We want a folding two-wheeled kick scooter for children, up to 50 kg. Parents buy it for the way to school, and then end up carrying it. So it should weigh no more than 3.2 kg, and fold without tools into a space 750 mm long, 300 mm high and 130 mm wide, with nothing left loose. It has to lock both open and folded. Releasing the lock should take 15 to 50 N: enough that a small child doesn't undo it by accident, but easy for a parent.

It gets ridden in rain and grit, down to -10 °C, over paving joints and 10 mm edges. It must take a landing at twice the rider's weight, on the deck or all on one wheel, and a 200 N pull on the handlebar at any height, with no lasting bend. Smaller children need the grips no higher than 750 mm, with at least 130 mm of adjustment above their lowest place, and the bar must stay square to the front wheel. Bar ends should be at least 35 mm across, because children fall on them. Keep the standing surface under 85 mm so that pushing isn't tiring, with 40 mm clear underneath and room for a 240 mm shoe. The child must be able to brake with both hands on the bar, and the brake must still work when the tyre has lost 2.5 mm.

Plan for 60,000 a year. We make wheeled toys in metal and plastic, and can pay for tooling at that volume. But our tube comes in stock sizes and our welding is done by hand, so keep the joints few and easy to reach.

---

**The bar is a long lever on a folding joint**

A landing at twice the rider's weight is 1,000 N. The bar is the harder case for the front end. With the grips at their highest, 794 mm up, and a hinge pivot 89 mm up, 200 N makes 200 x 705 mm = 141 Nm. A landing on the front wheel alone, 104 mm ahead of the pivot, makes 104 Nm.

The scooter stands 665 mm tall and must pack under 300, so the column has to lie down. I could hinge it above the headset. But the handlebar stem slides down inside the column almost to the steerer, and a joint there would take away the length that it slides in. So the hinge goes on the deck's nose, behind the front wheel. A short neck of 38.1 x 25.4 x 2 mm steel tube carries the head tube, and wheel, fork and column swing back together by 83.5 degrees, until the column lies level over the deck.

Friction alone can't hold the hinge. Two faces at a mean radius of about 20 mm, with a friction of 0.2, would need 141 / (2 x 0.2 x 0.02) = 17,600 N of squeeze, far beyond a hand cam. Instead a 6 mm steel shaft crosses the neck 46.5 mm from the pivot and drops into a notch in each of two 4 mm aluminium cheeks. It carries 141 / 0.0465 = 3,030 N, half at each cheek: 54 MPa in shear, and 63 MPa on the notch. Bending is harder on it, as the middles of neck wall and cheek lie 3.3 mm apart: 1,515 x 3.3 / 21.2 mm3 = 236 MPa. Bolt steel of class 8.8 bears 640, so the shaft's drawing must call for that class. The neck's side walls alone take 146 MPa in bending, against 235 for the steel.

The notches taper by 5 degrees a side at the bottom, so the shaft wedges and can sink 1.5 mm as they wear. A tension spring keeps it seated, and a second pair of notches locks the folded place. Play of 0.1 mm at the pivot and 0.1 at the shaft's slots lets the neck rock 0.2 / 46.5, or 0.25 degree. A cam lever on the shaft's end takes that out by squeezing the cheeks on the neck. So releasing takes two separate moves: open the cam, then pull a trigger up the neck.

**A low deck between 120 mm wheels**

To climb a 10 mm edge, a 120 mm wheel needs a push of 0.66 of the load on it, and a 100 mm wheel 0.75. A 145 mm wheel would climb better. But over a deck this low its axle would stand only about 70 mm from the neck, less than its own radius of 72.5 mm. I stay with 120 x 23 mm. Each wheel has a polypropylene hub with a polyurethane tyre cast round it, and two bought 608 bearings on an 8 mm axle.

The deck hangs between the axles: underside at 49 mm, top at 74. It is an extruded 6061 hollow section, 95 mm wide, with 2 mm walls. Its skins and upright webs give about 40,000 mm4, so 1,000 N in the middle of the 523 mm wheelbase makes 131 Nm, and 131 Nm x 15 mm / 40,000 mm4 = 49 MPa at the underside. The same section in steel would add 0.9 kg and break the mass limit.

Two 5 x 22 mm arms hold the rear wheel. Their tongues slide 42 mm into the deck, which lines them up for the welder. With the whole landing on the rear wheel, each arm's root takes 500 N x 86 mm / 403 mm3 = 107 MPa. As-welded 6061 yields at about 110, which is too close. So the deck group is welded in the T4 state and then aged to T6, 8 hours at 175 °C. That brings the 6061 beside the welds to about 200 MPa. It also covers the tongue, only 18 mm high, which without its weld's help would take 500 x 86 / 270 = 159 MPa.

**Braking without a cable**

A hand brake would need a cable that crosses both the fold and the sliding bar. The rear fender does the job with neither: the heel turns it 8 degrees, until a stainless liner rubs the tyre. Nylon rubbing directly would wear and soften, so the liner takes the heat and, with the wheel out, is renewed with two screws. A coil spring in the deck lifts the fender again, and leaves about 4 mm between tyre and liner at its middle.

**A bar that slides, and grips that come off**

The column is 28 x 1.2 mm steel tube, clamped on the steerer. At the steerer's top the bar's pull gives 200 N x 509 mm / 649 mm3 = 157 MPa, against 355. The clamp's friction holds, by my estimate, at most 17 to 20 Nm, and 200 N on one grip with the wheel jammed makes 200 x 0.116 = 23 Nm. So a 5 mm spring pin goes through column and steerer as well. It bears on each of the column's walls with 23 / 0.0268 = 860 N, or 143 MPa. Its holes lie at the sides, where a pull fore and aft strains the tube least; the steerer's are drilled after welding, parallel to the axle. The aluminium stem slides in it. A cam clamp alone could slip under a leaning child, and a sprung button alone would rattle, so I use both. The button meets three holes 50 mm apart, and at the lowest place the stem's foot stands on the steerer. A key in a plastic bush runs in a groove down the stem, and keeps the bar from turning in the column at every height.

The bar is 320 mm wide and the folded space 130. Folding grips would add two hinges with play. Mine pull out of a cross sleeve by sprung buttons, stay tied by an elastic cord, and snap into two clips on the column.

**How it is made and put together**

At 60,000 a year, dies and moulds are worth having. Deck, stem and clamps start as extrusions. The cheeks and plates are blanked, and the fork and arms are made in progressive dies, which asks for inside bend radii of at least the sheet's thickness in the steel fork, and 2.5 times the thickness in the aluminium arms. The other tubes are sawn from stock sizes, then drilled, milled or turned. The cam levers are die-cast, with 2 degrees of draft. Fender and trigger are moulded in glass-filled nylon. Headset, bearings, screws, nuts, V-springs and the column's spring pin are bought.

Welded groups are painted or polished before any plastic goes near them. The fender tips into the deck's open end with its spring and is riveted; the rear wheel follows. The neck goes in with trigger, spring and sleeve already inside, then the lock shaft, the fork with the rest of the headset, and the front wheel. The stem enters the column from above and its foot snaps on from below. A stop screw goes in through a hole in the column's back, so the bar can't be pulled out. The column is then clamped on the steerer, the spring pin is driven through both, and the grips go in last.

**Against the brief**

- Mass: met, 2.8 kg.
- Folded space: met, about 662 x 249 x 109 mm, with the bar down and the grips parked. The front tyre swings in between the hinge's cheeks with about 1.7 mm to spare a side, so the bar must be held straight while folding.
- Locks open and folded without tools: met. The lifted shaft clears the cheeks' rims by only 1.0 mm, so burrs and thick paint matter there.
- Release force: within 15 to 50 N by my estimate, to be measured. The spring pulls 13 N when seated and, at 1.9 N/mm over 9.5 mm, 31 N at full lift; I estimate 45 N with friction. The 13 N only starts the trigger moving: the shaft leaves the notches after 8.5 mm, which takes 13 + 8.5 x 1.9 = 29 N even without friction. The closed cam guards against accidents too.
- Landing: met by calculation in deck, arms, lock and neck. Cheeks, welds, fork and wheels are to be tested.
- Bar pull: fore and aft, met by calculation in lock, neck, plain column and stem, which takes 200 x 224 mm / 560 mm3 = 80 MPa at the column's top, against at least 110 for 6061-T4. Cheeks, steerer and welds, and any pull sideways: to be tested. The column's foot is slit front and back so that the clamp can grip, and that is its weak spot: to be tested.
- Grip height: met, 645 mm to the grips' middle, with 149 mm of rise.
- Bar square to the wheel: missed. The pin keeps the column square to the steerer, and the key holds the bar to the column within about 1 degree with the clamp open. But the bush itself is kept from turning by two nylon pips, 7.8 mm across and 0.8 mm high. Without help from the height clamp's friction, 23 Nm puts 23 / 0.0132 = 1,740 N on them, or about 140 MPa, and wet nylon can't bear that. The bush's key and its hold in the column have to be worked out for 23 Nm.
- Bar ends: met, 40 mm.
- Deck: met, 74.5 mm high with its tape, over 48 mm clear below the lowest part, and about 285 mm of standing length behind the hinge.
- Brake: missed in strength. A whole rider standing on the fender brings it near its limit, by my estimate up to 135 MPa in compression. It is the only brake, so the fender must be thickened until that load leaves wet nylon a clear margin. Its ears have no room to grow: the arms stand 0.5 mm outside them, and the hub turns 1 mm inside their rivets' heads. So walls, ribs and ears have to be worked out together. Both hands on the bar: met, as the heel does the work. On a worn tyre: to be tested. At 2.5 mm of wear the fender swings nearly 13 degrees, and the spring should still be short of solid.
- Edges, wet, grit and frost: to be tested. The bearings are ordered with seals, as 608-2RS, since nothing else covers them; the cheeks' notches are open to dirt, and need a cover unless the shaft proves to seat in packed grit. The tyre clears the fork's arch by 4 mm a side, as at 1 mm grit could jam the wheel and throw the child. That takes a fork 6 mm wider, at some cost in stiffness. At the rear, the new ears must also widen the 1 mm between hub and rivets.
- Few welds, easy to reach: not shown. There are 13 joints, and the steerer's lies under the crown, between legs 39 mm apart. The welders must try them all on a sample.

The front axle stands on the steering axis. With the axle 22 mm ahead of it, the wheelbase would be longer on the same neck. But the tyre would then touch the ground 15 mm ahead of that axis, the steering wouldn't centre itself, and a child could fall. On the axis, the trail is 60 mm x tan 6.5° = 7 mm the right way. A riding test must show whether 7 mm is enough.

The model that follows doesn't have the stronger bush and the thicker fender yet. Next:

1. Work out, draw and test both, as each prevents a fall. Test the steering, the pinned column and the fork's arch with them. Release waits for them all.
2. Measure the trigger's pull on the first samples, up to full lift, and do the other tests named above; release waits for those too.

design.py (build123d, millimetres) builds the pieces and their assembly, and ends with product, the parts list, where each made piece names the folder of its shop programs. Its other words: bodies: what moves as one, the first standing still; joins: how the copies of a body hold; joints: a tree, each at 0 in the pose drawn; after: joints that move first; holds_by: the pair that keeps a setting, or hand, or load; lifted: off the floor for this move; stops: copies that meet at the end of a range; followers: pushed along until they touch; rolls: how it runs on the floor; springs: their two ends; cables: drawn only; order: each copy with the way it comes from, and how far; show: about six seconds of the product at work; stands: false if it is held, hung or bolted down; comes_out: pulls right out; along: threaded on before the wire is fixed; carries: the load of its use; yearly: how many are made in a year; spec: the ratings, loads, sizes and flows of such a product; turn: leaves its place by turning. Part 1 of 2:

FILE: design.py
"""Children's folding kick scooter. It runs toward -y; +x is the rider's left."""
import math

from build123d import *


# Wheels
WHEEL_D, WHEEL_W, FRONT_Y, REAR_Y = 120, 23, 22, 545
AXLE_Z = WHEEL_D / 2
HUB_R, HUB_W, BOSS_R, TYRE_FLAT_R = 43, 22, 13.5, 50.5
SLOTS, SLOT_IN, SLOT_OUT = 27, (15.5, 0.8), (38.8, 2.2)  # each end of a slot: its place and its radius
KEY_R, KEY_W, KEY_T, KEY_HOLES = 52, 11, 2.5, 18  # pierced ring that keys the tyre
BEARING_D, BEARING_W, AXLE_D = 22, 7, 8  # 608 bearing
SEAT_D = BEARING_D - 0.2
SPACER_D, SPACER_BORE = 12, 8.4
DROPOUT = 13  # half the gap at both axles
AXLE_HOLE, BOLT_L, REAR_BOLT_L = 8.3, 45, 50

# Deck
DECK_Y0, DECK_Y1, DECK_Z0, DECK_Z1 = 112, 462, 49, 74
DECK_W, KEEL_W, DECK_LIP = 95, 53, 4
DECK_WALL, END_T, ARM_TONGUE = 2, 3, 45
TAPE_T, TAPE_EDGE, TAPE_NOSE, BEAD = 0.5, 2, 9, 4
PLATE_T, ARM_T, ARM_H, ARM_END_H, ARM_IN = 4, 5, 22, 20, 17.5
ARM_JOG, ARM_JOG_ANGLE, ARM_BEND_R, ARM_TAIL = 520, 20, 2.5 * ARM_T, 9
WEB_X = ARM_IN - 0.1  # the deck's webs stand under the cheeks and beside the arms
ARM_OUT = ARM_IN + ARM_T + 0.1

# Brake
RIVET_Y = 508
RIVET_D, RIVET_HOLE, SHOULDER_D, FENDER_T = 4, 4.1, 6, 2.5
FENDER_W, FENDER_Y, FENDER_R, SKIRT_R, FENDER_END = 34, 460, 85, 72, 578
RIB_T, RIB_PITCH, BOSS_D, FENDER_DRAFT, BRAKE_SWING = 2.5, 9.5, 7, 0.7, 8
RIB_TOE_Y, RIB_KNEE, RIB_KNEE_R, EAR_ROOT_R = 481, 6, 10, 12  # the ribs and the ears' round roots carry the brake's drag
LINER_L, LINER_W, LINER_T, LINER_DISH, LINER_ANGLE, LINER_SCREWS = 66, 22, 1.2, 2.4, 32, 56
LINER_Z = WHEEL_D / 2 - LINER_DISH
TAPPING_D, TAPPING_HEAD, PILOT_D, LINER_SCREW_L, STOP_SCREW_L = 2.9, 5.5, 2.4, 9.5, 6.5
BRAKE_SPRING_Y, BRAKE_SPRING_D, BRAKE_WIRE = 453, 9, 0.7  # short when solid, so that the liner follows the tyre as it wears
TONGUE_W, TONGUE_T, TONGUE_ROOT_R = 16, 2, 1.5
TONGUE_Z = DECK_Z0 + DECK_WALL
BRAKE_SPRING_L = DECK_Z1 - DECK_WALL - TONGUE_Z - TONGUE_T

# Hinge
PIVOT_Y, PIVOT_Z, NECK_ANGLE, RAKE = 126, 89, 50, 6.5
FOLD = 90 - RAKE
NECK_W, NECK_H, NECK_CORNER = 25.4, 38.1, 3  # 1 x 1 1/2 in tube
NECK_L, ARCH_W, ARCH_TOP = 153, 19, 21
NECK_WALL, NECK_NOSE, LOCK_LIFT = 2, 13.5, 9.5
PIVOT_HOLE, HINGE_PLAY = 12, 0.1
PIVOT_D = PIVOT_HOLE - HINGE_PLAY
CHEEK_X, CHEEK_R, CHEEK_FRONT, CHEEK_BACK = 13, 52, 17, 47.5
SHAFT_D, LOCK_R = 6, 46.5
NOTCH_TAPER, NOTCH_WEAR = 5, 1.5  # the shaft wedges between self-locking flanks, and sinks as they wear
NOTCH_W = SHAFT_D + 0.2  # above the wedge the flanks stand square to the load
HORN_R = LOCK_R + LOCK_LIFT + 0.5  # high enough to stop the lifted shaft over the riding notch
SLOT_W, SLOT_Z0, SLOT_Z1 = SHAFT_D + HINGE_PLAY, LOCK_R - NOTCH_WEAR, LOCK_R + LOCK_LIFT - HINGE_PLAY / 2
TRIGGER_W, TRIGGER_WEB, TRIGGER_RIM = 16, 3, 2
GUIDE_W, GUIDE_R, EYE_Z, EYE_R, EYE_HOLE = 10, 5.5, 37.5, 4.5, 2.5
WINDOW_W, WINDOW_R, WINDOW_Z0, WINDOW_Z1 = GUIDE_W + 0.5, 3, EYE_Z - EYE_R - 2, LOCK_R + GUIDE_R + LOCK_LIFT + 3
LOCK_SPRING_D, LOCK_WIRE, LOCK_COILS = 15, 1.4, 7
LOCK_SPRING_Z = -(PIVOT_D + LOCK_WIRE) / 2  # its lower loop bears on the far side of the pivot sleeve
LOCK_SPRING_L = EYE_Z - (EYE_HOLE - LOCK_WIRE) / 2 - LOCK_SPRING_Z
KNOB_D, KNOB_L, KNOB_RIBS, KNOB_BORE = 14, 14.5, 28, 9.5
KNOB_NUT_AF, KNOB_NUT_H, WASHER_D, WASHER_T = 10, 5.2, 12, 1.6  # ISO 7040 M6 nut on an ISO 7089 washer
CRUSH_AF, CRUSH_R, CRUSH_PITCH = 9.5, 0.75, 3  # crush ribs in the knob's pocket grip the smallest nut of the standard too
KNOB_X = CHEEK_X + PLATE_T + WASHER_T

# Fork and headset; heights run along the steering axis from the top of the fork
FORK_H, FORK_T, FORK_IN, FORK_W, FORK_EYE = 70, 2.5, 19.5, 40, 11.5
FORK_JOG, FORK_JOG_ANGLE, FORK_BEND_R = 42, 25, 2.5
APRON_T, APRON_H, APRON_ARCH = 2, 38, 31  # the arch leaves grit 4 mm on each side of the tyre
STEERER_D, STEERER_PITCH = 25.4, 25.4 / 24  # 1 in x 24 headset thread
STEERER_BORE, THREAD_Z, STEERER_Z1 = 19, 92, 160
CROWN_HOLE, SPIGOT_L = 23, 5  # the steerer's spigot passes through the crown and is welded underneath
SPIGOT_D = CROWN_HOLE - 0.2
HEAD_D, HEAD_Z0, HEAD_Z1 = 34, 12, 94
CUP_D, CROWN_RACE_D, CROWN_SEAT_L, HEADSET_TIGHT = 30.2, 26.4, 8, 0.1  # 1 in ISO headset
HEAD_BORE, CROWN_SEAT_D = CUP_D - HEADSET_TIGHT, CROWN_RACE_D + HEADSET_TIGHT
CUP_R, BALL_D, BALL_R, BALL_Z, BALLS = 19.5, 4, 15.8, 4, 18
RACE_D, RACE_Z1, LOCKNUT_AF, LOCKNUT_H = 46, 104, 31, 10.5

# Column and clamps
COLUMN_D, COLUMN_Z0, COLUMN_Z1 = 28, 115, 445.5
SLIT_W, SLIT_L = 3, 28
PIN_D, PIN_Z, PIN_TIGHT = 5, 150, 0.1  # spring pin through column and steerer
HOLE_D, HOLE_PITCH, HOLES = 6, 50, 3
COLUMN_WALL, BUTTON_Z = 1.2, 247.5  # at the lowest height the button lies one pitch under the holes
COLUMN_BORE = COLUMN_D - 2 * COLUMN_WALL
BUSH_L, BUSH_FLANGE, BUSH_PLAY, PIP_D, PIP_H, PIPS_DOWN = 28, 1.5, 0.2, 8, 0.8, (7, 21)
BUSH_R = COLUMN_D / 2 - 0.1
HEIGHT_TRAVEL = HOLES * HOLE_PITCH + 2
STOP_Z = COLUMN_Z1 - BUSH_L - HEIGHT_TRAVEL - TAPPING_HEAD / 2  # the stop screw meets the bush's key just past the top hole
CLAMP_D, CLAMP_H, LUG_X, LUG_Y, LUG_END, CLAMP_SCREW = 33, 13, 7.5, 21, 27, 5
CLAMP_Z = COLUMN_Z1 + BUSH_FLANGE - CLAMP_H / 2
CAM_R, CAM_THROW, CAM_PAST, CAM_OPEN = 8, 0.8, 10, 180
BARREL_D, LEVER_T, PAD_T, PAD_W = 10, 5, 3, 11
CAM_X = CAM_R + CAM_THROW * math.cos(math.radians(CAM_PAST))  # from the pad to the barrel nut
SHAFT_THREADS = 10, 13
SHAFT_X0, SHAFT_X1 = -(CHEEK_X + PLATE_T + PAD_T + CAM_X + 3.5), KNOB_X + KNOB_L - 3
HOLDER_Z, HOLDER_H, HOLDER_T, CLIP_H, CLIP_MOUTH, CLIP_BEAD = 418.5, 10, 2.5, 8, 66, 3.2
HOLDER_BORE = COLUMN_D - 0.2

# Handlebar
STEM_D, BAR_Z = 24, 519
GROOVE_W, GROOVE_Y, RIDGE_H, KEY_PLAY = 6, 9.7, 2.8, 0.3  # groove down the stem's back, and the ridge that it makes inside
FOOT_H, FOOT_L, FOOT_T, FOOT_PLAY = 8, 14, 2, 0.3
CATCH_D, CATCH_Z, CATCH_H = 4.5, 11, 0.6  # the foot's catch, in a hole of the stem
STEM_Z0, STEM_Z1 = STEERER_Z1 + FOOT_H, BAR_Z - 6
SLEEVE_D, SLEEVE_WALL, SLEEVE_L = 26, 1.8, 64
GRIP_TUBE_D, GRIP_X0, GRIP_X1 = 22, 76, 157
GRIP_D, GRIP_BAND, PLUG_T = 40, 15, 3
CLIP_X = (COLUMN_D + GRIP_D) / 2 + 0.5  # so far out that a parked grip hangs straight, clear of column and lever
TUBE_WALL, STEM_HOLE_D, GRIP_TUBE_X0, FOAM_BORE = 1.5, 6.5, 1, 19
PLUG_L, BARBS, BARB_PITCH, BARB_H, BARB_TIGHT = 16, 3, 4, 0.4, 0.15
BUTTON_D, LATCH_X, PRESS_X = 5, 25, 38
LEAF_W, LEAF_T, LEAF_L, BUTTON_SWING, LATCH_SWING = 8, 0.5, 38, 5.3, 4.7

DRAFT, DIE_DRAFT = 1, 2
GATE_FLAT = 0.7  # keeps a gate's stub off the bore round it
UP = (Align.CENTER, Align.CENTER, Align.MIN)
DOWN = (Align.CENTER, Align.CENTER, Align.MAX)
ACROSS = Rot(0, 90, 0)  # lays z along x
STEER = Pos(0, FRONT_Y, AXLE_Z) * Rot(-RAKE, 0, 0) * Pos(0, 0, FORK_H)  # the axle stands on the steering axis, so the wheel trails
NECK = Pos(0, PIVOT_Y, PIVOT_Z) * Rot(90 - NECK_ANGLE, 0, 0)
HEAD_IN_NECK = NECK.inverse() * STEER
LINER = Pos(0, RIVET_Y, AXLE_Z) * Rot(BRAKE_SWING, 0, 0) * Pos(0, REAR_Y - RIVET_Y, 0) * Rot(LINER_ANGLE, 0, 0)  # on the rear axle when braking


def polar(r, angle, centre=(0, 0)):
    return centre[0] + r * math.cos(math.radians(angle)), centre[1] + r * math.sin(math.radians(angle))


def corner(sketch, *points):
    return [sketch.vertices().sort_by_distance((*p, 0))[0] for p in points]


def tube(d, wall, z0, z1):
    with BuildPart() as piece:
        with BuildSketch(Plane.XY.offset(z0)):
            Circle(d / 2)
            Circle(d / 2 - wall, mode=Mode.SUBTRACT)
        extrude(amount=z1 - z0)
    return piece.part


# ---- Wheels

def hub_section():
    """Half the hub's section, before the slots and the key holes."""
    rim, boss, seat, shoulder = WHEEL_W / 2, HUB_W / 2, SEAT_D / 2, HUB_W / 2 - BEARING_W
    web = SPACER_D / 2 + 0.4  # keeps the inner spacer in line for the bolt
    side = [(web, 0), (web + 0.1, 1), (seat - 1.1, 1), (seat - 1, shoulder), (seat, shoulder), (seat, boss - 0.7), (seat + 0.4, boss), (BOSS_R, boss),
            (BOSS_R + 1, boss - 1), (HUB_R - 2, rim), (HUB_R, rim), (HUB_R + 0.2, KEY_T / 2), (KEY_R - KEY_T - 0.1, KEY_T / 2),
            (KEY_R - KEY_T, KEY_W / 2), (KEY_R - 0.1, KEY_W / 2), (KEY_R, 0)]
    with BuildSketch(Plane.XZ) as section:
        Polygon(*[(r, -z) for r, z in side], *side[-2:0:-1], align=None)
    return section.sketch


def make_hub():
    with BuildPart() as slot:
        with BuildSketch():
            (r0, w0), (r1, w1) = SLOT_IN, SLOT_OUT
            with BuildLine():
                lean = math.degrees(math.asin((w1 - w0) / (r1 - r0)))
                inner = CenterArc((r0, 0), w0, 90 + lean, 180 - 2 * lean)
                outer = CenterArc((r1, 0), w1, -90 - lean, 180 + 2 * lean)
                Line(inner @ 1, outer @ 0)
                Line(outer @ 1, inner @ 0)
            make_face()
        extrude(amount=WHEEL_W / 2 + 0.5, taper=-0.6, both=True)
    with BuildPart() as hub:
        revolve(hub_section(), Axis.Z)
        with PolarLocations(0, SLOTS):
            add(slot.part, mode=Mode.SUBTRACT)
        with PolarLocations((HUB_R + KEY_R - KEY_T) / 2, KEY_HOLES):
            Hole(2)
    return hub.part


def make_tyre():
    with BuildPart() as tyre:
        with BuildSketch(Plane.XZ):
            with BuildLine():
                w = WHEEL_W / 2
                Polyline((TYRE_FLAT_R, w), (HUB_R, w), (HUB_R + 0.2, KEY_T / 2), (KEY_R - KEY_T - 0.1, KEY_T / 2),
                         (KEY_R - KEY_T, KEY_W / 2), (KEY_R - 0.1, KEY_W / 2), (KEY_R, 0))
                TangentArc((WHEEL_D / 2, 0), (TYRE_FLAT_R, w), tangent=(0, 1))
                mirror(about=Plane.XZ)
            make_face()
        revolve(axis=Axis.Z)
        with PolarLocations((HUB_R + KEY_R - KEY_T) / 2, KEY_HOLES):
            Cylinder(2, KEY_T)
    return tyre.part


def make_inner_spacer():
    return tube(SPACER_D, (SPACER_D - SPACER_BORE) / 2, BEARING_W - HUB_W / 2, HUB_W / 2 - BEARING_W)


def make_side_spacer():
    return tube(SPACER_D, (SPACER_D - SPACER_BORE) / 2, 0, DROPOUT - HUB_W / 2)


# ---- Deck

def deck_outline():
    with BuildSketch() as outline:
        half = [(KEEL_W / 2, DECK_Z0), (DECK_W / 2, DECK_Z1 - DECK_LIP), (DECK_W / 2, DECK_Z1)]
        Polygon(*half, *[(-x, z) for x, z in reversed(half)], align=None)
        fillet(outline.vertices(), 1.5)
    return outline.sketch


def deck_section():
    with BuildSketch() as voids:
        low, high = DECK_Z0 + DECK_WALL, DECK_Z1 - DECK_WALL
        x = KEEL_W / 2 + DECK_WALL * (1 - math.sqrt(2))
        wing = x + high - low - 1.5
        ledge = 2 * AXLE_Z - TONGUE_Z + 0.2  # guides the rear arm's tongue, and is welded to its shoulder
        Polygon((WEB_X, low), (x, low), (wing, high - 1.5), (wing, high), (ARM_OUT, high), (ARM_OUT - 3, ledge), (WEB_X, ledge), align=None)
        mirror(about=Plane.YZ)
        with Locations((0, (low + high) / 2)):
            Rectangle(2 * (WEB_X - DECK_WALL), high - low)
        fillet(voids.vertices(), 0.5)
    return deck_outline() - voids.sketch


def make_deck():
    with BuildPart() as deck:
        with BuildSketch(Plane.XZ.offset(-DECK_Y1 + END_T)):
            add(deck_section())
        extrude(amount=DECK_Y1 - DECK_Y0 - 2 * END_T)
    return deck.part


def make_nose_plate():
    with BuildPart() as plate:
        extrude(deck_outline(), END_T)
    return plate.part


def make_tail_plate():
    with BuildPart() as plate:
        with BuildSketch() as outline:
            add(deck_outline())
            split(bisect_by=Plane.YZ.offset(ARM_OUT))
            fillet(outline.vertices().group_by(Axis.X)[0], 1.5)
        extrude(amount=END_T / 2, both=True)
    return plate.part


def make_grip_tape():
    """Self-adhesive anti-slip film, cut round the hinge."""
    with BuildPart() as tape:
        with BuildSketch() as outline:
            y0, y1 = DECK_Y0 + TAPE_NOSE, DECK_Y1 - END_T - TAPE_EDGE
            with Locations((0, (y0 + y1) / 2)):
                Rectangle(DECK_W - 2 * TAPE_EDGE, y1 - y0)
            with Locations((0, PIVOT_Y)):
                Rectangle(2 * (CHEEK_X + PLATE_T + BEAD), 2 * (CHEEK_BACK + BEAD), mode=Mode.SUBTRACT)
            fillet(outline.vertices(), 3)
        extrude(amount=TAPE_T)
    return tape.part


def make_cheek():
    """About the pivot. The lock shaft drops into one notch for riding, and into the other when folded."""
    ride, foot = 180 - NECK_ANGLE, DECK_Z1 - PIVOT_Z
    lean, taper = math.radians(NECK_ANGLE), math.radians(NOTCH_TAPER)
    brow = polar(CHEEK_R + 1, ride + math.degrees(math.asin(CHEEK_FRONT / (CHEEK_R + 1))))
    horn = polar(HORN_R, ride + 7)
    back = (CHEEK_BACK, math.sqrt(CHEEK_R ** 2 - CHEEK_BACK ** 2))
    toe = (-(CHEEK_FRONT + foot * math.cos(lean)) / math.sin(lean), foot)
    with BuildSketch() as notch:
        with BuildLine():
            floor = CenterArc((LOCK_R - NOTCH_WEAR, 0), SHAFT_D / 2 - NOTCH_WEAR * math.sin(taper), 90 + NOTCH_TAPER, 180 - 2 * NOTCH_TAPER)
            wedge = (NOTCH_W / 2 - (floor @ 0).Y) / math.sin(taper)
            Polyline(floor @ 1, floor @ 1 + (floor % 1) * wedge, (HORN_R + 1, -NOTCH_W / 2), (HORN_R + 1, NOTCH_W / 2), floor @ 0 - (floor % 0) * wedge, floor @ 0)
        make_face()
    with BuildPart() as cheek:
        with BuildSketch() as outline:
            with BuildLine():
                Polyline(polar(CHEEK_R, ride), polar(HORN_R, ride), horn, brow, toe, (CHEEK_BACK, foot), back)
                RadiusArc(back, polar(CHEEK_R, ride), -CHEEK_R)
            make_face()
            fillet(corner(outline, back), 30)
            fillet(corner(outline, brow, horn), 4)
            for angle in (ride, ride - FOLD):
                add(notch.sketch, rotation=angle, mode=Mode.SUBTRACT)
            lips = [polar(HORN_R, ride + 4), polar(CHEEK_R, ride - 4), polar(CHEEK_R, ride - FOLD + 4), polar(CHEEK_R, ride - FOLD - 4)]
            fillet(corner(outline, *lips), 1)
            Circle(AXLE_HOLE / 2, mode=Mode.SUBTRACT)
        extrude(amount=PLATE_T / 2, both=True)
    return cheek.part


def arm_path():
    """Middle of the left arm's sheet, seen from above."""
    x0, x1 = ARM_IN + ARM_T / 2, DROPOUT + ARM_T / 2
    run = (x0 - x1) / math.tan(math.radians(ARM_JOG_ANGLE))
    return [(x0, DECK_Y1 - ARM_TONGUE), (x0, ARM_JOG), (x1, ARM_JOG + run), (x1, REAR_Y + ARM_TAIL)]


def arm_outline():
    """An arm seen from the side. Its tongue lies in the deck, and its shoulders butt on the deck's end."""
    with BuildSketch() as outline:
        tongue, root = AXLE_Z - TONGUE_Z, DECK_Y1 - END_T
        half = [(DECK_Y1 - ARM_TONGUE, tongue), (root, tongue), (root, ARM_H / 2), (RIVET_Y, ARM_H / 2), (REAR_Y + ARM_TAIL, ARM_END_H / 2)]
        Polygon(*[(y, -z) for y, z in half], *reversed(half), align=None)
        fillet(outline.vertices().group_by(Axis.X)[-1], 7)
        fillet(outline.vertices().group_by(Axis.X)[0], 2)
        with Locations((REAR_Y, 0)):
            Circle(AXLE_HOLE / 2, mode=Mode.SUBTRACT)
        with Locations((RIVET_Y, 0)):
            Circle(RIVET_HOLE / 2, mode=Mode.SUBTRACT)
    return outline.sketch


def make_rear_arm():
    with BuildPart() as arm:
        with BuildSketch():
            with BuildLine():
                FilletPolyline(*arm_path(), radius=ARM_BEND_R + ARM_T / 2)
            trace(line_width=ARM_T)
        extrude(amount=ARM_H, both=True)
        extrude(Plane.YZ * arm_outline(), DECK_W, dir=(1, 0, 0), mode=Mode.INTERSECT)
    return arm.part


# ---- Brake

def fender_room(inset, taper=0):
    """The fender's crown, inset from its outside, and filled out downward and to the rear."""
    top = AXLE_Z + FENDER_R - inset
    with BuildPart() as room:
        with BuildSketch(Plane.YZ) as side:
            y = FENDER_Y + inset
            Polygon((y - 1.4, 0), (800, 0), (800, top + 8), (560, top - 1), (y + 48 - inset / 2, top), (y, 82 - inset / 4), align=None)
            fillet(corner(side, (y + 48, top)), 50 - inset)
            fillet(corner(side, (y, 82)), 16 - inset)
            fillet(corner(side, (560, top)), 200)
        extrude(amount=FENDER_W / 2 - inset, both=True)
        flanks = room.faces().filter_by(Axis.X)
        if taper:
            draft(flanks, Plane.XY.offset(AXLE_Z), taper)
        flanks = room.faces().sort_by(SortBy.AREA)[-2:]
        fillet([e for e in flanks.edges() if e.center().Z > 10 and e.center().Y < 790], 13 - inset)
    return room.part


def tread(grow):
    """The tyre's crown about the liner's origin, grown all round."""
    crown = WHEEL_D / 2 - TYRE_FLAT_R
    r = (crown ** 2 + (WHEEL_W / 2) ** 2) / (2 * crown) + 0.3
    return Torus(WHEEL_D / 2 - r, r + grow, rotation=(0, 90, 180), mode=Mode.PRIVATE)


def liner_form(rise):
    """All that lies under the liner's rubbing face, or under a face so far above it."""
    with BuildPart() as form:
        add(tread(rise))
        split(bisect_by=Plane.XY.offset(LINER_Z + rise))
        with Locations((0, 0, LINER_Z + rise)):
            Box(2 * LINER_W, 2 * LINER_L, 15, align=DOWN)
        fillet(form.edges().filter_by(GeomType.BSPLINE), 5 - rise)
    return form.part


def make_brake_liner():  # a steel shoe, dished to the tread, that takes the wear and the heat
    with BuildPart() as liner:
        with BuildSketch(Plane.XY.offset(LINER_Z - 1)):
            RectangleRounded(LINER_W, LINER_L, 4)
            with GridLocations(0, LINER_SCREWS, 1, 2):
                Circle(TAPPING_D / 2 + 0.25, mode=Mode.SUBTRACT)
        extrude(amount=10)
        add(liner_form(LINER_T), mode=Mode.INTERSECT)
        add(liner_form(0), mode=Mode.SUBTRACT)
    return liner.part

def liner_seat():  # three ribs and two bosses carry the liner by its rim; the ribs run on down to the ears, and the middle one braces the tail
    top, end = LINER_Z + LINER_T, LINER_L / 2
    tail = [tuple((LINER.inverse() * Pos(0, FENDER_END - y, z)).position)[1:] for y, z in ((14, 137), (4, 150))]
    foot = [tuple((LINER.inverse() * Pos(0, y, TONGUE_Z + 1)).position)[1:] for y in (BRAKE_SPRING_Y, RIB_TOE_Y)]
    knee = (-end - RIB_KNEE, top)
    with BuildPart() as seat:
        for x, brace in ((0, tail), (RIB_PITCH, []), (-RIB_PITCH, [])):
            with BuildPart() as rib:
                with BuildSketch(Plane.YZ.offset(x)) as side:
                    Polygon(*foot, knee, (end, top), *brace, (end + 8, top + 30), (-end - 3, top + 30), align=None)
                    fillet(corner(side, knee), RIB_KNEE_R)
                extrude(amount=RIB_T / 2, both=True)
                draft(rib.faces().filter_by(Axis.X), Plane.XY.offset(top), -0.6)
        with Locations((0, 0, top)), GridLocations(0, LINER_SCREWS, 1, 2):
            Cone(BOSS_D / 2, BOSS_D / 2 + 0.3, 25, align=UP)
            Cone(PILOT_D / 2, PILOT_D / 2 - 0.1, 25, align=UP, mode=Mode.SUBTRACT)
        add(tread(LINER_T + 0.5), mode=Mode.SUBTRACT)
        add(LINER.inverse() * fender_room(1), mode=Mode.INTERSECT)
    return LINER * seat.part

def make_fender():
    axle, rivet = (REAR_Y, AXLE_Z), (RIVET_Y, AXLE_Z)
    ear = AXLE_Z - TONGUE_Z
    with BuildPart() as fender:
        add(fender_room(0))
        add(fender_room(FENDER_T, FENDER_DRAFT), mode=Mode.SUBTRACT)
        with BuildSketch(Plane.YZ) as side:
            with BuildLine():
                start = math.degrees(math.asin(ear / SKIRT_R))
                skirt = CenterArc(axle, SKIRT_R, 180 - start, start - 90)
                tail = TangentArc(skirt @ 1, (FENDER_END - 10, AXLE_Z + SKIRT_R + 2), tangent=skirt % 1)
                tip = TangentArc(tail @ 1, (FENDER_END, AXLE_Z + FENDER_R - 1), tangent=tail % 1)
                Polyline(tip @ 1, (FENDER_END, 160), (FENDER_Y - 5, 160), (FENDER_Y - 5, TONGUE_Z), (RIVET_Y, TONGUE_Z))
                CenterArc(rivet, ear, -90, 180)
                Line((RIVET_Y, AXLE_Z + ear), skirt @ 0)
            make_face()
            fillet(corner(side, polar(SKIRT_R, 180 - start, axle)), EAR_ROOT_R)
        extrude(amount=FENDER_W, both=True, taper=DRAFT, mode=Mode.INTERSECT)
        with Locations((0, *rivet)):
            Cylinder(SHOULDER_D / 2 + 0.2, 2 * FENDER_W, rotation=(0, 90, 0), mode=Mode.SUBTRACT)
        add(liner_seat())
        with BuildSketch(Plane.YZ) as tongue:  # the tongue under the spring
            toe, wall, heel, seat = BRAKE_SPRING_Y - 7, FENDER_Y - 1, FENDER_Y + 2, TONGUE_Z + TONGUE_T
            Polygon((toe, TONGUE_Z), (heel, TONGUE_Z), (heel, seat + 2), (wall, seat + 2), (wall, seat), (toe, seat), align=None)
            fillet(corner(tongue, (wall, seat)), TONGUE_ROOT_R)
        extrude(amount=TONGUE_W / 2, both=True, taper=DRAFT)
        with Locations((0, BRAKE_SPRING_Y, TONGUE_Z + 1)):
            Cone(3.5, 2.5, TONGUE_T + 2, align=UP)
    return fender.part


def rivet_profile():
    """The flat head inside the fender's ear, and the shoulder that the ear turns on."""
    ear = ARM_IN - FENDER_W / 2 + FENDER_T + 0.2
    return [(0, -ear - 1.8), (4.5, -ear - 1.8), (4.5, -ear), (SHOULDER_D / 2, -ear), (SHOULDER_D / 2, 0), (RIVET_D / 2, 0)]


def make_brake_rivet():
    with BuildPart() as rivet:
        with BuildSketch(Plane.XZ):
            with BuildLine():
                Polyline((0, ARM_T + 1.5), *rivet_profile(), (RIVET_D / 2, ARM_T), (3.5, ARM_T))
                TangentArc((0, ARM_T + 1.5), (3.5, ARM_T), tangent=(1, 0))
            make_face()
        revolve(axis=Axis.Z)
    return rivet.part


def make_brake_spring():
    return tube(BRAKE_SPRING_D, BRAKE_WIRE, 0, BRAKE_SPRING_L)


# ---- Hinge; z runs up the neck from the pivot, y toward its back

def make_neck():
    with BuildPart() as neck:
        with BuildSketch(Plane.XY.offset(-NECK_NOSE)):
            RectangleRounded(NECK_W, NECK_H, NECK_CORNER)
            RectangleRounded(NECK_W - 2 * NECK_WALL, NECK_H - 2 * NECK_WALL, NECK_CORNER - NECK_WALL, mode=Mode.SUBTRACT)
        extrude(amount=NECK_L)
        with BuildSketch(Plane.YZ) as side:
            tip = -NECK_NOSE * math.sqrt(2)
            Polygon((0, tip), (200, 200 + tip), (-200, 200 + tip), align=None)
            fillet(corner(side, (0, tip)), NECK_NOSE)
            Circle(PIVOT_HOLE / 2, mode=Mode.SUBTRACT)
            with Locations((0, (SLOT_Z0 + SLOT_Z1) / 2)):
                SlotCenterToCenter(SLOT_Z1 - SLOT_Z0, SLOT_W, rotation=90, mode=Mode.SUBTRACT)
        extrude(amount=NECK_W, both=True, mode=Mode.INTERSECT)
        with BuildSketch(Plane.XZ):
            SlotOverall(2 * ARCH_TOP, ARCH_W, rotation=90)
        extrude(amount=NECK_H, mode=Mode.SUBTRACT)
        with BuildSketch(Plane.XZ):  # window for the trigger
            with Locations((0, WINDOW_Z0)):
                RectangleRounded(WINDOW_W, WINDOW_Z1 - WINDOW_Z0, WINDOW_R, align=(Align.CENTER, Align.MIN))
        extrude(amount=-NECK_H, mode=Mode.SUBTRACT)
        with BuildSketch(Plane(HEAD_IN_NECK)):
            SlotCenterPoint((0, -30), (0, 0), HEAD_D, rotation=0)
        extrude(amount=200, both=True, mode=Mode.SUBTRACT)
    return neck.part


def make_pivot_sleeve():  # the pivot bolt clamps it between the cheeks, and the neck turns on it
    return tube(PIVOT_D, (PIVOT_D - SPACER_BORE) / 2, -CHEEK_X, CHEEK_X)


def make_head_tube():
    return tube(HEAD_D, (HEAD_D - HEAD_BORE) / 2, HEAD_Z0, HEAD_Z1)


def make_trigger():
    """A finger under its hook draws the lock shaft out of the notches."""
    back = NECK_H / 2 + 0.35
    with BuildSketch() as hook:
        with BuildLine():
            Polyline((back, 24), (back, 88), (46, 65.5), (43, 62), (36, 67.5))
            scoop = ThreePointArc((36, 67.5), (27, 64.5), (28.5, 54))
            lobe = ThreePointArc(scoop @ 1, (33.5, 38), (23, 24))
            Line(lobe @ 1, (back, 24))
        make_face()
        fillet(corner(hook, (46, 65.5), (43, 62), (back, 88)), 1)
    with BuildPart() as trigger:
        extrude(Plane.YZ * hook.sketch, TRIGGER_W / 2, both=True, taper=DRAFT)
        with BuildSketch(Plane.YZ):  # guide and eye inside the neck
            SlotCenterPoint((back / 2, LOCK_R), (0, LOCK_R), 2 * GUIDE_R)
        extrude(amount=GUIDE_W / 2, both=True, taper=DRAFT)
        with BuildSketch(Plane.YZ):
            SlotCenterPoint((0, EYE_Z + EYE_R), (0, EYE_Z), 2 * EYE_R)
        extrude(amount=TRIGGER_WEB / 2, both=True)
        with BuildSketch(Plane.YZ.offset(TRIGGER_WEB / 2)):
            add(hook.sketch)
            offset(amount=-TRIGGER_RIM - 1)
            offset(amount=0.8)
            with Locations((11.5, LOCK_R)):
                RectangleRounded(12, 2 * (GUIDE_R - TRIGGER_RIM), 1.5)
        pockets = extrude(amount=TRIGGER_W / 2, taper=-DRAFT, mode=Mode.SUBTRACT)
        mirror(pockets, Plane.YZ, mode=Mode.SUBTRACT)
        with BuildSketch(Plane.YZ):
            with Locations((0, LOCK_R)):
                Circle(SHAFT_D / 2 + 0.1)
            with Locations((0, EYE_Z)):
                Circle(EYE_HOLE / 2)
        extrude(amount=TRIGGER_W, both=True, mode=Mode.SUBTRACT)
    return trigger.part


def make_lock_shaft():
    with BuildPart() as shaft:
        with Locations((0, 0, SHAFT_X0)):
            Cylinder(SHAFT_D / 2, SHAFT_X1 - SHAFT_X0, align=UP)
        chamfer(shaft.edges().filter_by(GeomType.CIRCLE), 0.5)
    return shaft.part


def make_lock_spring():
    return tube(LOCK_SPRING_D, LOCK_WIRE, 0, LOCK_SPRING_L)


def knob_core():
    """The pocket that the lock nut is pressed into, and the bore beyond it."""
    with BuildPart() as core:
        with BuildSketch():
            RegularPolygon(KNOB_NUT_AF / 2 - 0.05, 6, major_radius=False)
            with PolarLocations(CRUSH_AF / 2 + CRUSH_R, 3, 30), GridLocations(0, CRUSH_PITCH, 1, 2):
                Circle(CRUSH_R, mode=Mode.SUBTRACT)
        extrude(amount=KNOB_NUT_H)
        Cone(KNOB_BORE / 2 + 0.15, KNOB_BORE / 2, KNOB_L, align=UP)
    return core.part


def make_knob():
    with BuildPart() as knob:
        with BuildSketch():
            Circle(KNOB_D / 2)
            with PolarLocations(KNOB_D / 2 + 0.1, KNOB_RIBS, 180 / KNOB_RIBS):
                Circle(0.5, mode=Mode.SUBTRACT)
        extrude(amount=KNOB_L - 1, taper=0.6)
        with Locations((0, 0, KNOB_L - 1)):
            Cone(KNOB_D / 2 - 0.7, KNOB_D / 2 - 1.4, 1, align=UP)
        add(knob_core(), mode=Mode.SUBTRACT)
    return knob.part


# ---- Quick releases; z is the barrel nut's axis, and the screw comes from +x

def cam_slot(screw):
    with BuildPart() as slot:
        with BuildSketch(Plane.XZ.offset(-screw / 2 - 0.05)):
            Rectangle(2 * CAM_R + 3, screw + 0.3)
        extrude(amount=50, taper=-3)
    return slot.part


def cam_lever(arm, screw):
    """Shut, the cam stands a little past its centre; the floor of its slot stops it after half a turn."""
    with BuildPart() as lever:
        with BuildSketch():
            make_face(arm.offset_2d(LEVER_T / 2))
            with Locations(polar(CAM_THROW, -CAM_PAST)):
                Circle(CAM_R + (screw / 2 + 0.75) * math.tan(math.radians(DIE_DRAFT)))
        extrude(amount=CLAMP_H / 2)
        draft(lever.faces().sort_by(Axis.Z)[1:-1], Plane.XY, DIE_DRAFT)
        mirror(about=Plane.XY)
        Hole(BARREL_D / 2 + 0.05)
        add(cam_slot(screw), mode=Mode.SUBTRACT)
    return lever.part


def make_height_lever():
    column = (LUG_X + PAD_T + CAM_X, LUG_Y)
    with BuildLine() as arm:
        wrap = CenterArc(column, (CLAMP_D + LEVER_T) / 2 + 0.02, 170, -40)
        TangentArc(wrap @ 0, (-3.7, 3.5), tangent=-(wrap % 0))
        TangentArc(wrap @ 1, (column[0] - 4, column[1] + 28), tangent=wrap % 1)
    return cam_lever(arm.wire(), CLAMP_SCREW)


def make_hinge_lever():
    with BuildLine() as arm:
        rest = CenterArc((PAD_T + CAM_X - LEVER_T / 2 - 0.02 - 14, 34), 14, -38, 80)
        TangentArc(rest @ 0, (-3.7, 3.5), tangent=-(rest % 0))
    return cam_lever(arm.wire(), SHAFT_D)


def make_cam_pad():
    """The saddle under either cam; it lies loose on the screw."""
    with BuildPart() as pad:
        with BuildSketch():
            RectangleRounded(CLAMP_H, PAD_W, 1)
        extrude(amount=PAD_T + 1.5, taper=DRAFT)
        with Locations((0, 0, PAD_T + CAM_R + 2)):
            Cylinder(CAM_R + 2, 2 * CLAMP_H, rotation=(0, 90, 0), mode=Mode.SUBTRACT)
        Hole(SHAFT_D / 2 + 0.1)
    return pad.part


def clamp_section():
    """As extruded: a bridge closes the slit."""
    with BuildSketch() as section:
        Circle(CLAMP_D / 2)
        Rectangle(2 * LUG_X, LUG_END, align=(Align.CENTER, Align.MAX))
        fillet(section.vertices().filter_by(lambda v: v.Y < -1), 1)
        Circle(COLUMN_D / 2, mode=Mode.SUBTRACT)
        Rectangle(SLIT_W, LUG_END - SLIT_W, align=(Align.CENTER, Align.MAX), mode=Mode.SUBTRACT)
        fillet(section.vertices().filter_by(lambda v: abs(v.X) < SLIT_W), 0.5)
    return section.sketch


def make_clamp():
    with BuildPart() as clamp:
        extrude(clamp_section(), CLAMP_H / 2, both=True)
        with Locations(Location((0, -LUG_Y, 0), (0, 90, 0))):
            Hole(CLAMP_SCREW / 2 + 0.25)
        Box(SLIT_W, LUG_END + 1, CLAMP_H, align=(Align.CENTER, Align.MAX, Align.CENTER), mode=Mode.SUBTRACT)
    return clamp.part


# ---- Fork and column; z is the steering axis

def fork_path():
    """Middle of the fork's sheet from the crown's centre down the left leg, seen from the front."""
    x0, x1 = FORK_IN + FORK_T / 2, DROPOUT + FORK_T / 2
    run = (x0 - x1) / math.tan(math.radians(FORK_JOG_ANGLE))
    return [(0, -FORK_T / 2), (x0, -FORK_T / 2), (x0, -FORK_JOG), (x1, -FORK_JOG - run), (x1, -FORK_H - FORK_EYE - 1)]


def fork_outline():
    with BuildSketch() as outline:
        with BuildLine():
            axle, w = (0, -FORK_H), FORK_W / 2
            eye = CenterArc(axle, FORK_EYE, 196, 148)
            Polyline(eye @ 1, (w, -FORK_JOG), (w, 1), (-w, 1), (-w, -FORK_JOG), eye @ 0)
        make_face()
        fillet(corner(outline, (w, -FORK_JOG), (-w, -FORK_JOG)), 30)
        with Locations(axle):
            Circle(AXLE_HOLE / 2, mode=Mode.SUBTRACT)
    return outline.sketch


def make_fork():
    with BuildPart() as fork:
        with BuildSketch(Plane.XZ):
            with BuildLine():
                FilletPolyline(*fork_path(), radius=FORK_BEND_R + FORK_T / 2)
            trace(line_width=FORK_T)
            mirror(about=Plane.YZ)
        extrude(amount=FORK_W, both=True)
        extrude(Plane.YZ * fork_outline(), FORK_W, both=True, mode=Mode.INTERSECT)
        Hole(CROWN_HOLE / 2, 2 * FORK_T)
    return fork.part


def make_fork_apron():
    with BuildPart() as apron:
        with BuildSketch() as outline:
            with Locations((0, -FORK_T)):
                Rectangle(2 * FORK_IN, APRON_H - FORK_T, align=(Align.CENTER, Align.MAX))
            fillet(outline.vertices().group_by(Axis.Y)[-1], FORK_BEND_R)
            with Locations((0, -APRON_H)):
                SlotOverall(2 * (APRON_H - FORK_T - 3.5), APRON_ARCH, rotation=90, mode=Mode.SUBTRACT)
            fillet(outline.vertices().group_by(Axis.Y)[0], 1)
        extrude(amount=APRON_T)
    return apron.part


def make_steerer():
    with BuildPart() as steerer:
        Cylinder(STEERER_D / 2, STEERER_Z1, align=UP)
        Cylinder(CROWN_SEAT_D / 2, CROWN_SEAT_L, align=UP)
        with Locations((0, 0, CROWN_SEAT_L)):
            Cone(CROWN_SEAT_D / 2, STEERER_D / 2, 1, align=UP)
        Cylinder(SPIGOT_D / 2, SPIGOT_L, align=DOWN)
        Hole(STEERER_BORE / 2)
        with Locations((0, 0, PIN_Z)):
            Cylinder(PIN_D / 2, 2 * STEERER_D, rotation=(0, 90, 0), mode=Mode.SUBTRACT)
    return steerer.part


def make_column():
    with BuildPart() as column:
        add(tube(COLUMN_D, COLUMN_WALL, COLUMN_Z0, COLUMN_Z1))
        with BuildSketch(Plane.XZ):
            with Locations((0, COLUMN_Z0), (0, COLUMN_Z1)):
                SlotOverall(2 * SLIT_L, SLIT_W, rotation=90)
            with Locations(*[(0, BUTTON_Z + HOLE_PITCH * (i + 1)) for i in range(HOLES)]):
                Circle(HOLE_D / 2)
        extrude(amount=COLUMN_D, mode=Mode.SUBTRACT)
        with BuildSketch(Plane.XZ):  # at the back: a second slit under the lower clamp's lugs, holes for the bush's pips, and the stop screw's way in
            with Locations((0, COLUMN_Z0)):
                SlotOverall(2 * SLIT_L, SLIT_W, rotation=90)
            with Locations(*[(0, COLUMN_Z1 - down) for down in PIPS_DOWN]):
                Circle(PIP_D / 2)
            with Locations((0, STOP_Z)):
                Circle(HOLE_D / 2)
        extrude(amount=-COLUMN_D, mode=Mode.SUBTRACT)
        with Locations((0, 0, PIN_Z)):
            Cylinder(PIN_D / 2, 2 * COLUMN_D, rotation=(0, 90, 0), mode=Mode.SUBTRACT)
    return column.part


def bush_bore():
    """The bore, less the key that runs in the stem's groove."""
    with BuildSketch() as bore:
        Circle((STEM_D + BUSH_PLAY) / 2)
        with Locations((0, GROOVE_Y + KEY_PLAY)):
            RectangleRounded(GROOVE_W - KEY_PLAY, STEM_D, 0.5, align=(Align.CENTER, Align.MIN), mode=Mode.SUBTRACT)
    return extrude(bore.sketch, 4 * BUSH_L, both=True, mode=Mode.PRIVATE)


def make_bush():  # its key and pips keep the bar square to the wheel
    with BuildPart() as bush:
        Cylinder(BUSH_R, BUSH_FLANGE, align=UP)
        split(bisect_by=Plane.YZ.offset(BUSH_R - GATE_FLAT), keep=Keep.BOTTOM)
        Cylinder(COLUMN_BORE / 2, BUSH_L, align=DOWN)
        with BuildPart() as pips:
            with Locations(*[(0, 0, -down) for down in PIPS_DOWN]):
                Cylinder(PIP_D / 2 - 0.1, COLUMN_D, rotation=(-90, 0, 0), align=UP)
            Cylinder(COLUMN_BORE / 2 + PIP_H, BUSH_L, align=DOWN, mode=Mode.INTERSECT)
        add(bush_bore(), mode=Mode.SUBTRACT)
        Box(SLIT_W, COLUMN_D, 3 * BUSH_L, align=(Align.CENTER, Align.MAX, Align.CENTER), mode=Mode.SUBTRACT)
    return bush.part


def make_grip_holder():
    """The grip tubes snap into its two clips for carrying."""
    ring, jaw = COLUMN_D / 2 + HOLDER_T, GRIP_TUBE_D / 2 - 0.5
    with BuildPart() as holder:
        with BuildSketch():
            with BuildLine(mode=Mode.PRIVATE) as jaws:
                CenterArc((CLIP_X, 0), jaw + HOLDER_T / 2, CLIP_MOUTH, 360 - 2 * CLIP_MOUTH)
            make_face(jaws.wire().offset_2d(HOLDER_T / 2))
            with Locations(*[polar(jaw + CLIP_BEAD / 2 - 0.1, side * CLIP_MOUTH, (CLIP_X, 0)) for side in (1, -1)]):
                Circle(CLIP_BEAD / 2)
            with Locations((ring - 2, 0)):
                Rectangle(CLIP_X - jaw - ring + 1, 4, align=(Align.MIN, Align.CENTER))
            mirror(about=Plane.YZ)
        extrude(amount=CLIP_H, taper=DRAFT)
        Cone(ring, ring - 0.2, HOLDER_H, align=UP)
        Hole(HOLDER_BORE / 2)
        with Locations((0, -HOLDER_BORE / 2, 0)):  # key that stands in the column's slit
            Box(SLIT_W - 0.6, 2, HOLDER_H / 2, align=UP)
    return holder.part


# ---- Handlebar; the sleeve and the grips lie along z

def stem_section():
    """A tube with a groove down its back; the ridge inside cradles the V-spring."""
    bore = STEM_D / 2 - TUBE_WALL
    with BuildSketch() as ridge:
        Rectangle(GROOVE_W + 2 * TUBE_WALL + 1, bore + 0.2, align=(Align.CENTER, Align.MIN))
        with Locations((0, -RIDGE_H)):
            Circle(bore, mode=Mode.SUBTRACT)
    with BuildSketch() as section:
        Circle(STEM_D / 2)
        Circle(bore, mode=Mode.SUBTRACT)
        add(ridge.sketch)
        with Locations((0, GROOVE_Y)):
            Rectangle(GROOVE_W, STEM_D, align=(Align.CENTER, Align.MIN), mode=Mode.SUBTRACT)
        fillet(section.vertices().filter_by(lambda v: v.Y > 1), 0.4)
    return section.sketch


def make_stem():
    with BuildPart() as stem:
        with BuildSketch(Plane.XY.offset(STEM_Z0)):
            add(stem_section())
        extrude(amount=STEM_Z1 - STEM_Z0)
        with Locations((0, 0, BAR_Z)):
            Cylinder(SLEEVE_D / 2, SLEEVE_L, rotation=(0, 90, 0), mode=Mode.SUBTRACT)
        with BuildSketch(Plane.XZ):
            with Locations((0, BUTTON_Z)):
                Circle(STEM_HOLE_D / 2)
            with Locations((0, STEM_Z0 + CATCH_Z)):
                Circle(CATCH_D / 2)
        extrude(amount=STEM_D, mode=Mode.SUBTRACT)
        with Locations(Location((0, 0, STOP_Z), (-90, 0, 0))):  # for the stop screw
            Cylinder(PILOT_D / 2, STEM_D, align=UP, mode=Mode.SUBTRACT)
    return stem.part

def make_stem_foot():  # guides the stem's lower end in the column, and lands on the steerer
    r, bore = (COLUMN_BORE - FOOT_PLAY) / 2, STEM_D / 2 - TUBE_WALL
    with BuildPart() as catch:
        with Locations((0, 0, CATCH_Z)):
            Cylinder(CATCH_D / 2 - 0.15, STEM_D, rotation=(90, 0, 0), align=UP)
            Cone(bore + CATCH_H, bore - 0.3, CATCH_D, mode=Mode.INTERSECT)
    with BuildPart() as foot:
        Cone(r - 0.1, r, FOOT_H, align=DOWN)
        split(bisect_by=Plane.YZ.offset(r - GATE_FLAT).rotated((0, DRAFT, 0)), keep=Keep.BOTTOM)
        with Locations((0, 0, -FOOT_T)):
            Cone(r - FOOT_T, r - FOOT_T - 0.1, FOOT_H - FOOT_T, align=DOWN, mode=Mode.SUBTRACT)
        with BuildSketch() as plug:
            Circle(bore - 0.05)
            split(bisect_by=Plane.XZ.offset(RIDGE_H + 1.3 - bore))
        extrude(amount=FOOT_L, taper=0.6)
        add(catch.part)
        with BuildSketch(Plane.XY.offset(FOOT_L)):
            offset(plug.sketch, -FOOT_T + 0.3)
        extrude(amount=FOOT_L + FOOT_T, dir=(0, 0, -1), taper=DRAFT, mode=Mode.SUBTRACT)
        with BuildSketch(Plane.XY.offset(FOOT_L)):  # two slits free the catch's arm
            with Locations((0, -bore)), GridLocations(2 * CATCH_D, 0, 2, 1):
                Rectangle(FOOT_T, bore)
        extrude(amount=FOOT_L - FOOT_T, dir=(0, 0, -1), taper=DRAFT, mode=Mode.SUBTRACT)
    return foot.part


def make_sleeve():
    with BuildPart() as sleeve:
        add(tube(SLEEVE_D, SLEEVE_WALL, -SLEEVE_L / 2, SLEEVE_L / 2))
        with Locations(*[Location((0, 0, side * LATCH_X), (0, -side * 90, 0)) for side in (1, -1)]):
            Cylinder(HOLE_D / 2, SLEEVE_D, align=UP, mode=Mode.SUBTRACT)
    return sleeve.part


def make_grip_tube():
    with BuildPart() as grip:
        add(tube(GRIP_TUBE_D, TUBE_WALL, GRIP_TUBE_X0, GRIP_X1))
        with Locations((0, 0, LATCH_X), (0, 0, PRESS_X)):
            Cylinder(HOLE_D / 2, GRIP_TUBE_D, rotation=(0, 90, 0), align=UP, mode=Mode.SUBTRACT)
    return grip.part


def make_foam_grip():
    r, bore, z0, z1 = GRIP_D / 2, FOAM_BORE / 2, GRIP_X0 + GRIP_BAND, GRIP_X1 - GRIP_BAND
    with BuildPart() as grip:
        with BuildSketch(Plane.XZ) as section:
            with BuildLine():
                Polyline((r - 1.3, z0 + 1), (r, z0), (r, GRIP_X0), (bore, GRIP_X0), (bore, GRIP_X1), (r, GRIP_X1), (r, z1), (r - 1.3, z1 - 1))
                ThreePointArc((r - 1.3, z0 + 1), (r - 0.4, (z0 + z1) / 2), (r - 1.3, z1 - 1))
            make_face()
            fillet(corner(section, (r, GRIP_X0)), 3)
            fillet(corner(section, (r, z0), (r, z1), (r, GRIP_X1)), 1)
        revolve(axis=Axis.Z)
    return grip.part

def make_end_plug():
    r, shank = GRIP_D / 2, GRIP_TUBE_D / 2 - TUBE_WALL + BARB_TIGHT - BARB_H
    steps = [-PLUG_L + BARB_PITCH * (i + 1) for i in range(BARBS)]
    barbs = [point for z in steps for point in ((shank + BARB_H, z - 1.5), (shank + BARB_H, z - 0.5), (shank, z))]  # they bite in the tube
    with BuildPart() as plug:
        with BuildSketch(Plane.XZ) as section:
            with BuildLine():
                Polyline((0, PLUG_T), (0, 0), (shank - 1.9, 0), (shank - 1.6, -PLUG_L), (shank - 0.3, -PLUG_L), *barbs, (shank + 0.1, 0), (r, 0), (r - 0.1, PLUG_T - 0.8))
                TangentArc((0, PLUG_T), (r - 0.1, PLUG_T - 0.8), tangent=(1, 0))
            make_face()
            fillet(corner(section, (r, PLUG_T)), 1.5)
        revolve(axis=Axis.Z)
    return plug.part


# ---- Bought parts

def make_snap_button(bore, buttons, ridge=0):
    """A V-spring in a tube along z: its leg with the buttons, and the rest, which lies on the bore or on a ridge in it.
    buttons: where each stands, and how far toward +x it ends."""
    seat = math.sqrt(bore ** 2 - LEAF_W ** 2) / 2 - LEAF_T / 2
    first, last = buttons[0][0], buttons[-1][0]
    with BuildPart() as spring:
        with BuildSketch(Plane.XZ):
            with BuildLine():
                FilletPolyline((seat - 0.2, first - 4), (seat - 0.2, last + 4), (2.4, last + LEAF_L), (-2.4, last + LEAF_L), (ridge - seat, last + 4), (ridge - seat, first - 4), radius=1.8)
            trace(line_width=LEAF_T)
        extrude(amount=LEAF_W / 2, both=True)
        for z, top in buttons:
            with Locations(Location((seat - 0.2, 0, z), (0, 90, 0))):
                Cylinder(BUTTON_D / 2, top - seat + 0.2, align=UP)
            fillet(spring.edges(Select.LAST).filter_by(GeomType.CIRCLE).sort_by(Axis.X)[-1], 2)
    leg = Pos(0, 0, last + LEAF_L - 4) * Box(bore * 2, bore, 3 * LEAF_L, align=(Align.MIN, Align.CENTER, Align.MAX))
    return spring.part & leg, spring.part - leg


def make_screw(d, length, head_d, head_h, key, button=False):
    with BuildPart() as screw:
        Cylinder(head_d / 2, head_h, align=UP)
        fillet(screw.edges().sort_by(Axis.Z)[-1], head_h - 0.6 if button else 0.5)
        with BuildSketch(Plane.XY.offset(head_h)):
            RegularPolygon(key / 2, 6, major_radius=False)
        extrude(amount=-0.55 * head_h, mode=Mode.SUBTRACT)
        Cylinder(d / 2, length, align=DOWN)
        chamfer(screw.edges().sort_by(Axis.Z)[0], 0.6)
    return screw.part


def make_tapping_screw(length):
    with BuildPart() as screw:
        Cylinder(TAPPING_HEAD / 2, 2.4, align=UP)
        fillet(screw.edges().sort_by(Axis.Z)[-1], 1)
        with Locations((0, 0, 2.4)), PolarLocations(0, 2, angular_range=180):
            Box(3, 0.7, 1.5, align=DOWN, mode=Mode.SUBTRACT)
        Cylinder(TAPPING_D / 2, length, align=DOWN)
        chamfer(screw.edges().sort_by(Axis.Z)[0], 1.1)
    return screw.part


def make_nut(d, flats, height, collar, sides=6):
    with BuildPart() as nut:
        with BuildSketch():
            RegularPolygon(flats / 2, sides, major_radius=False)
        extrude(amount=height)
        Cone(flats / 2 + 1.5 * height, flats / 2 - 0.2, height, align=UP, mode=Mode.INTERSECT)
        Cone(flats / 2, flats / 2 - 1.2, height + collar, align=UP)
        Hole(d / 2)
    return nut.part


def make_barrel_nut(thread, length):
    with BuildPart() as barrel:
        Cylinder(BARREL_D / 2, length)
        chamfer(barrel.edges().filter_by(GeomType.CIRCLE), 0.5)
        Cylinder(thread / 2, 2 * BARREL_D, rotation=(0, 90, 0), mode=Mode.SUBTRACT)
        with Locations((0, 0, length / 2)):
            Box(2 * BARREL_D, 1.5, 3, mode=Mode.SUBTRACT)
    return barrel.part


def race(points, ball_z, rounded=None):
    """A headset ring, with the track of its balls."""
    with BuildPart() as ring:
        with BuildSketch(Plane.XZ) as section:
            Polygon(*points, align=None)
            if rounded:
                fillet(corner(section, rounded), 3.5)
            with Locations((BALL_R, ball_z)):
                Circle(BALL_D / 2 + 0.01, mode=Mode.SUBTRACT)
        revolve(axis=Axis.Z)
    return ring.part


def make_cup():
    bore, seat, rim = STEERER_D / 2 + 0.8, CUP_D / 2, BALL_R + BALL_D / 2 + 0.1
    return race([(bore, -8), (seat, -8), (seat, 0), (CUP_R, 0), (CUP_R, 6), (rim, 6), (rim, BALL_Z), (BALL_R, BALL_Z), (BALL_R, 1.8), (bore, 1.8)], BALL_Z, (CUP_R, 0))


def make_crown_race():
    bore, z = CROWN_RACE_D / 2, HEAD_Z0 - BALL_Z
    return race([(bore, 0.5), (bore + 0.5, 0), (BALL_R + 0.7, 0), (BALL_R, z), (bore, z)], z)


def make_top_race():
    bore, z, rim = STEERER_D / 2, HEAD_Z1 + BALL_Z, RACE_D / 2
    with BuildPart() as ring:
        add(race([(bore, z), (BALL_R, z), (BALL_R, z + 3), (CUP_R + 0.7, z + 3), (CUP_R + 0.7, z + 1), (rim, z + 1), (rim, RACE_Z1), (bore, RACE_Z1)], z))
        with PolarLocations(rim, 90):
            Box(0.7, 0.7, 3 * RACE_Z1, rotation=(0, 0, 45), mode=Mode.SUBTRACT)
    return ring.part


def make_ball_ring():
    with BuildPart() as ring:
        Torus(BALL_R, 0.8)
        with PolarLocations(BALL_R, BALLS, 10):
            Sphere(BALL_D / 2)
    return ring.part


# ---- Places
FLIP = Rot(180, 0, 0)
AXLES = [Pos(0, y, AXLE_Z) * ACROSS for y in (FRONT_Y, REAR_Y)]
PIVOT = Pos(0, PIVOT_Y, PIVOT_Z) * ACROSS
BOLTS = [(AXLES[0], DROPOUT + FORK_T), (AXLES[1], DROPOUT + ARM_T), (PIVOT, CHEEK_X + PLATE_T)]
SIDES = [Pos(), FLIP]
SHAFT = Pos((NECK * Pos(0, 0, LOCK_R)).position)
KNOB = SHAFT * ACROSS * Pos(0, 0, KNOB_X)
HINGE_CAM = SHAFT * Pos(-CHEEK_X - PLATE_T - PAD_T - CAM_X, 0, 0)
CLAMPS = [STEER * Pos(0, 0, COLUMN_Z0 + CLAMP_H / 2) * Rot(180, 0, 0), STEER * Pos(0, 0, CLAMP_Z)]
HEIGHT_CAM = CLAMPS[1] * Pos(-LUG_X - PAD_T - CAM_X, -LUG_Y, 0)
HEIGHT_BUTTON = STEER * Pos(0, 0, BUTTON_Z) * Rot(0, 0, -90) * FLIP
LEAF_ROOT = Pos(2.4, 0, LEAF_L - 4)
BAR = STEER * Pos(0, 0, BAR_Z) * ACROSS
GRIPS = [BAR * Rot(0, 0, 180), BAR * FLIP]  # the left grip's buttons point up, the right one's down
CUPS = [STEER * Pos(0, 0, HEAD_Z0) * FLIP, STEER * Pos(0, 0, HEAD_Z1)]
ARMS = [Pos(0, 0, AXLE_Z) * Rot(0, turn, 0) for turn in (0, 180)]
BRAKE_SEAT = Pos(0, BRAKE_SPRING_Y, TONGUE_Z + TONGUE_T)

if __name__ == "__main__":
    hub, tyre, cheek, arm, clamp, tail = make_hub(), make_tyre(), make_cheek(), make_rear_arm(), make_clamp(), make_tail_plate()
    outer_ring, inner_ring = tube(BEARING_D, 4.65, 0, BEARING_W), tube(12.5, 2.25, 0, BEARING_W)
    bearings = [axle * side * Pos(0, 0, HUB_W / 2 - BEARING_W) for axle in AXLES for side in SIDES]
    bolt, nut = make_screw(AXLE_D, BOLT_L, 14, 4.4, 5, True), make_nut(AXLE_D, 13, 6.8, 2.4)
    heads = [place * Pos(0, 0, x) for place, x in BOLTS]
    height_button, height_spring = make_snap_button(STEM_D - 2 * TUBE_WALL, [(0, COLUMN_D / 2 + 1.8)], RIDGE_H)
    grip_button, grip_spring = make_snap_button(GRIP_TUBE_D - 2 * TUBE_WALL, [(LATCH_X, SLEEVE_D / 2 + 1.3), (PRESS_X, SLEEVE_D / 2 + 3.5)])
    assembly = Compound(children=[
        Pos() * make_deck(),  # Deck-1
        Plane.XZ.offset(-DECK_Y0 - END_T) * make_nose_plate(),  # Nose plate-1
        *[Pos(0, DECK_Y1 - END_T / 2, 0) * Rot(0, 0, turn) * Rot(90, 0, 0) * tail for turn in (0, 180)],  # Tail plate
        *[Pos(side * (CHEEK_X + PLATE_T / 2), PIVOT_Y, PIVOT_Z) * Plane.YZ.location * cheek for side in (1, -1)],  # Cheek
        *[place * arm for place in ARMS],  # Rear arm
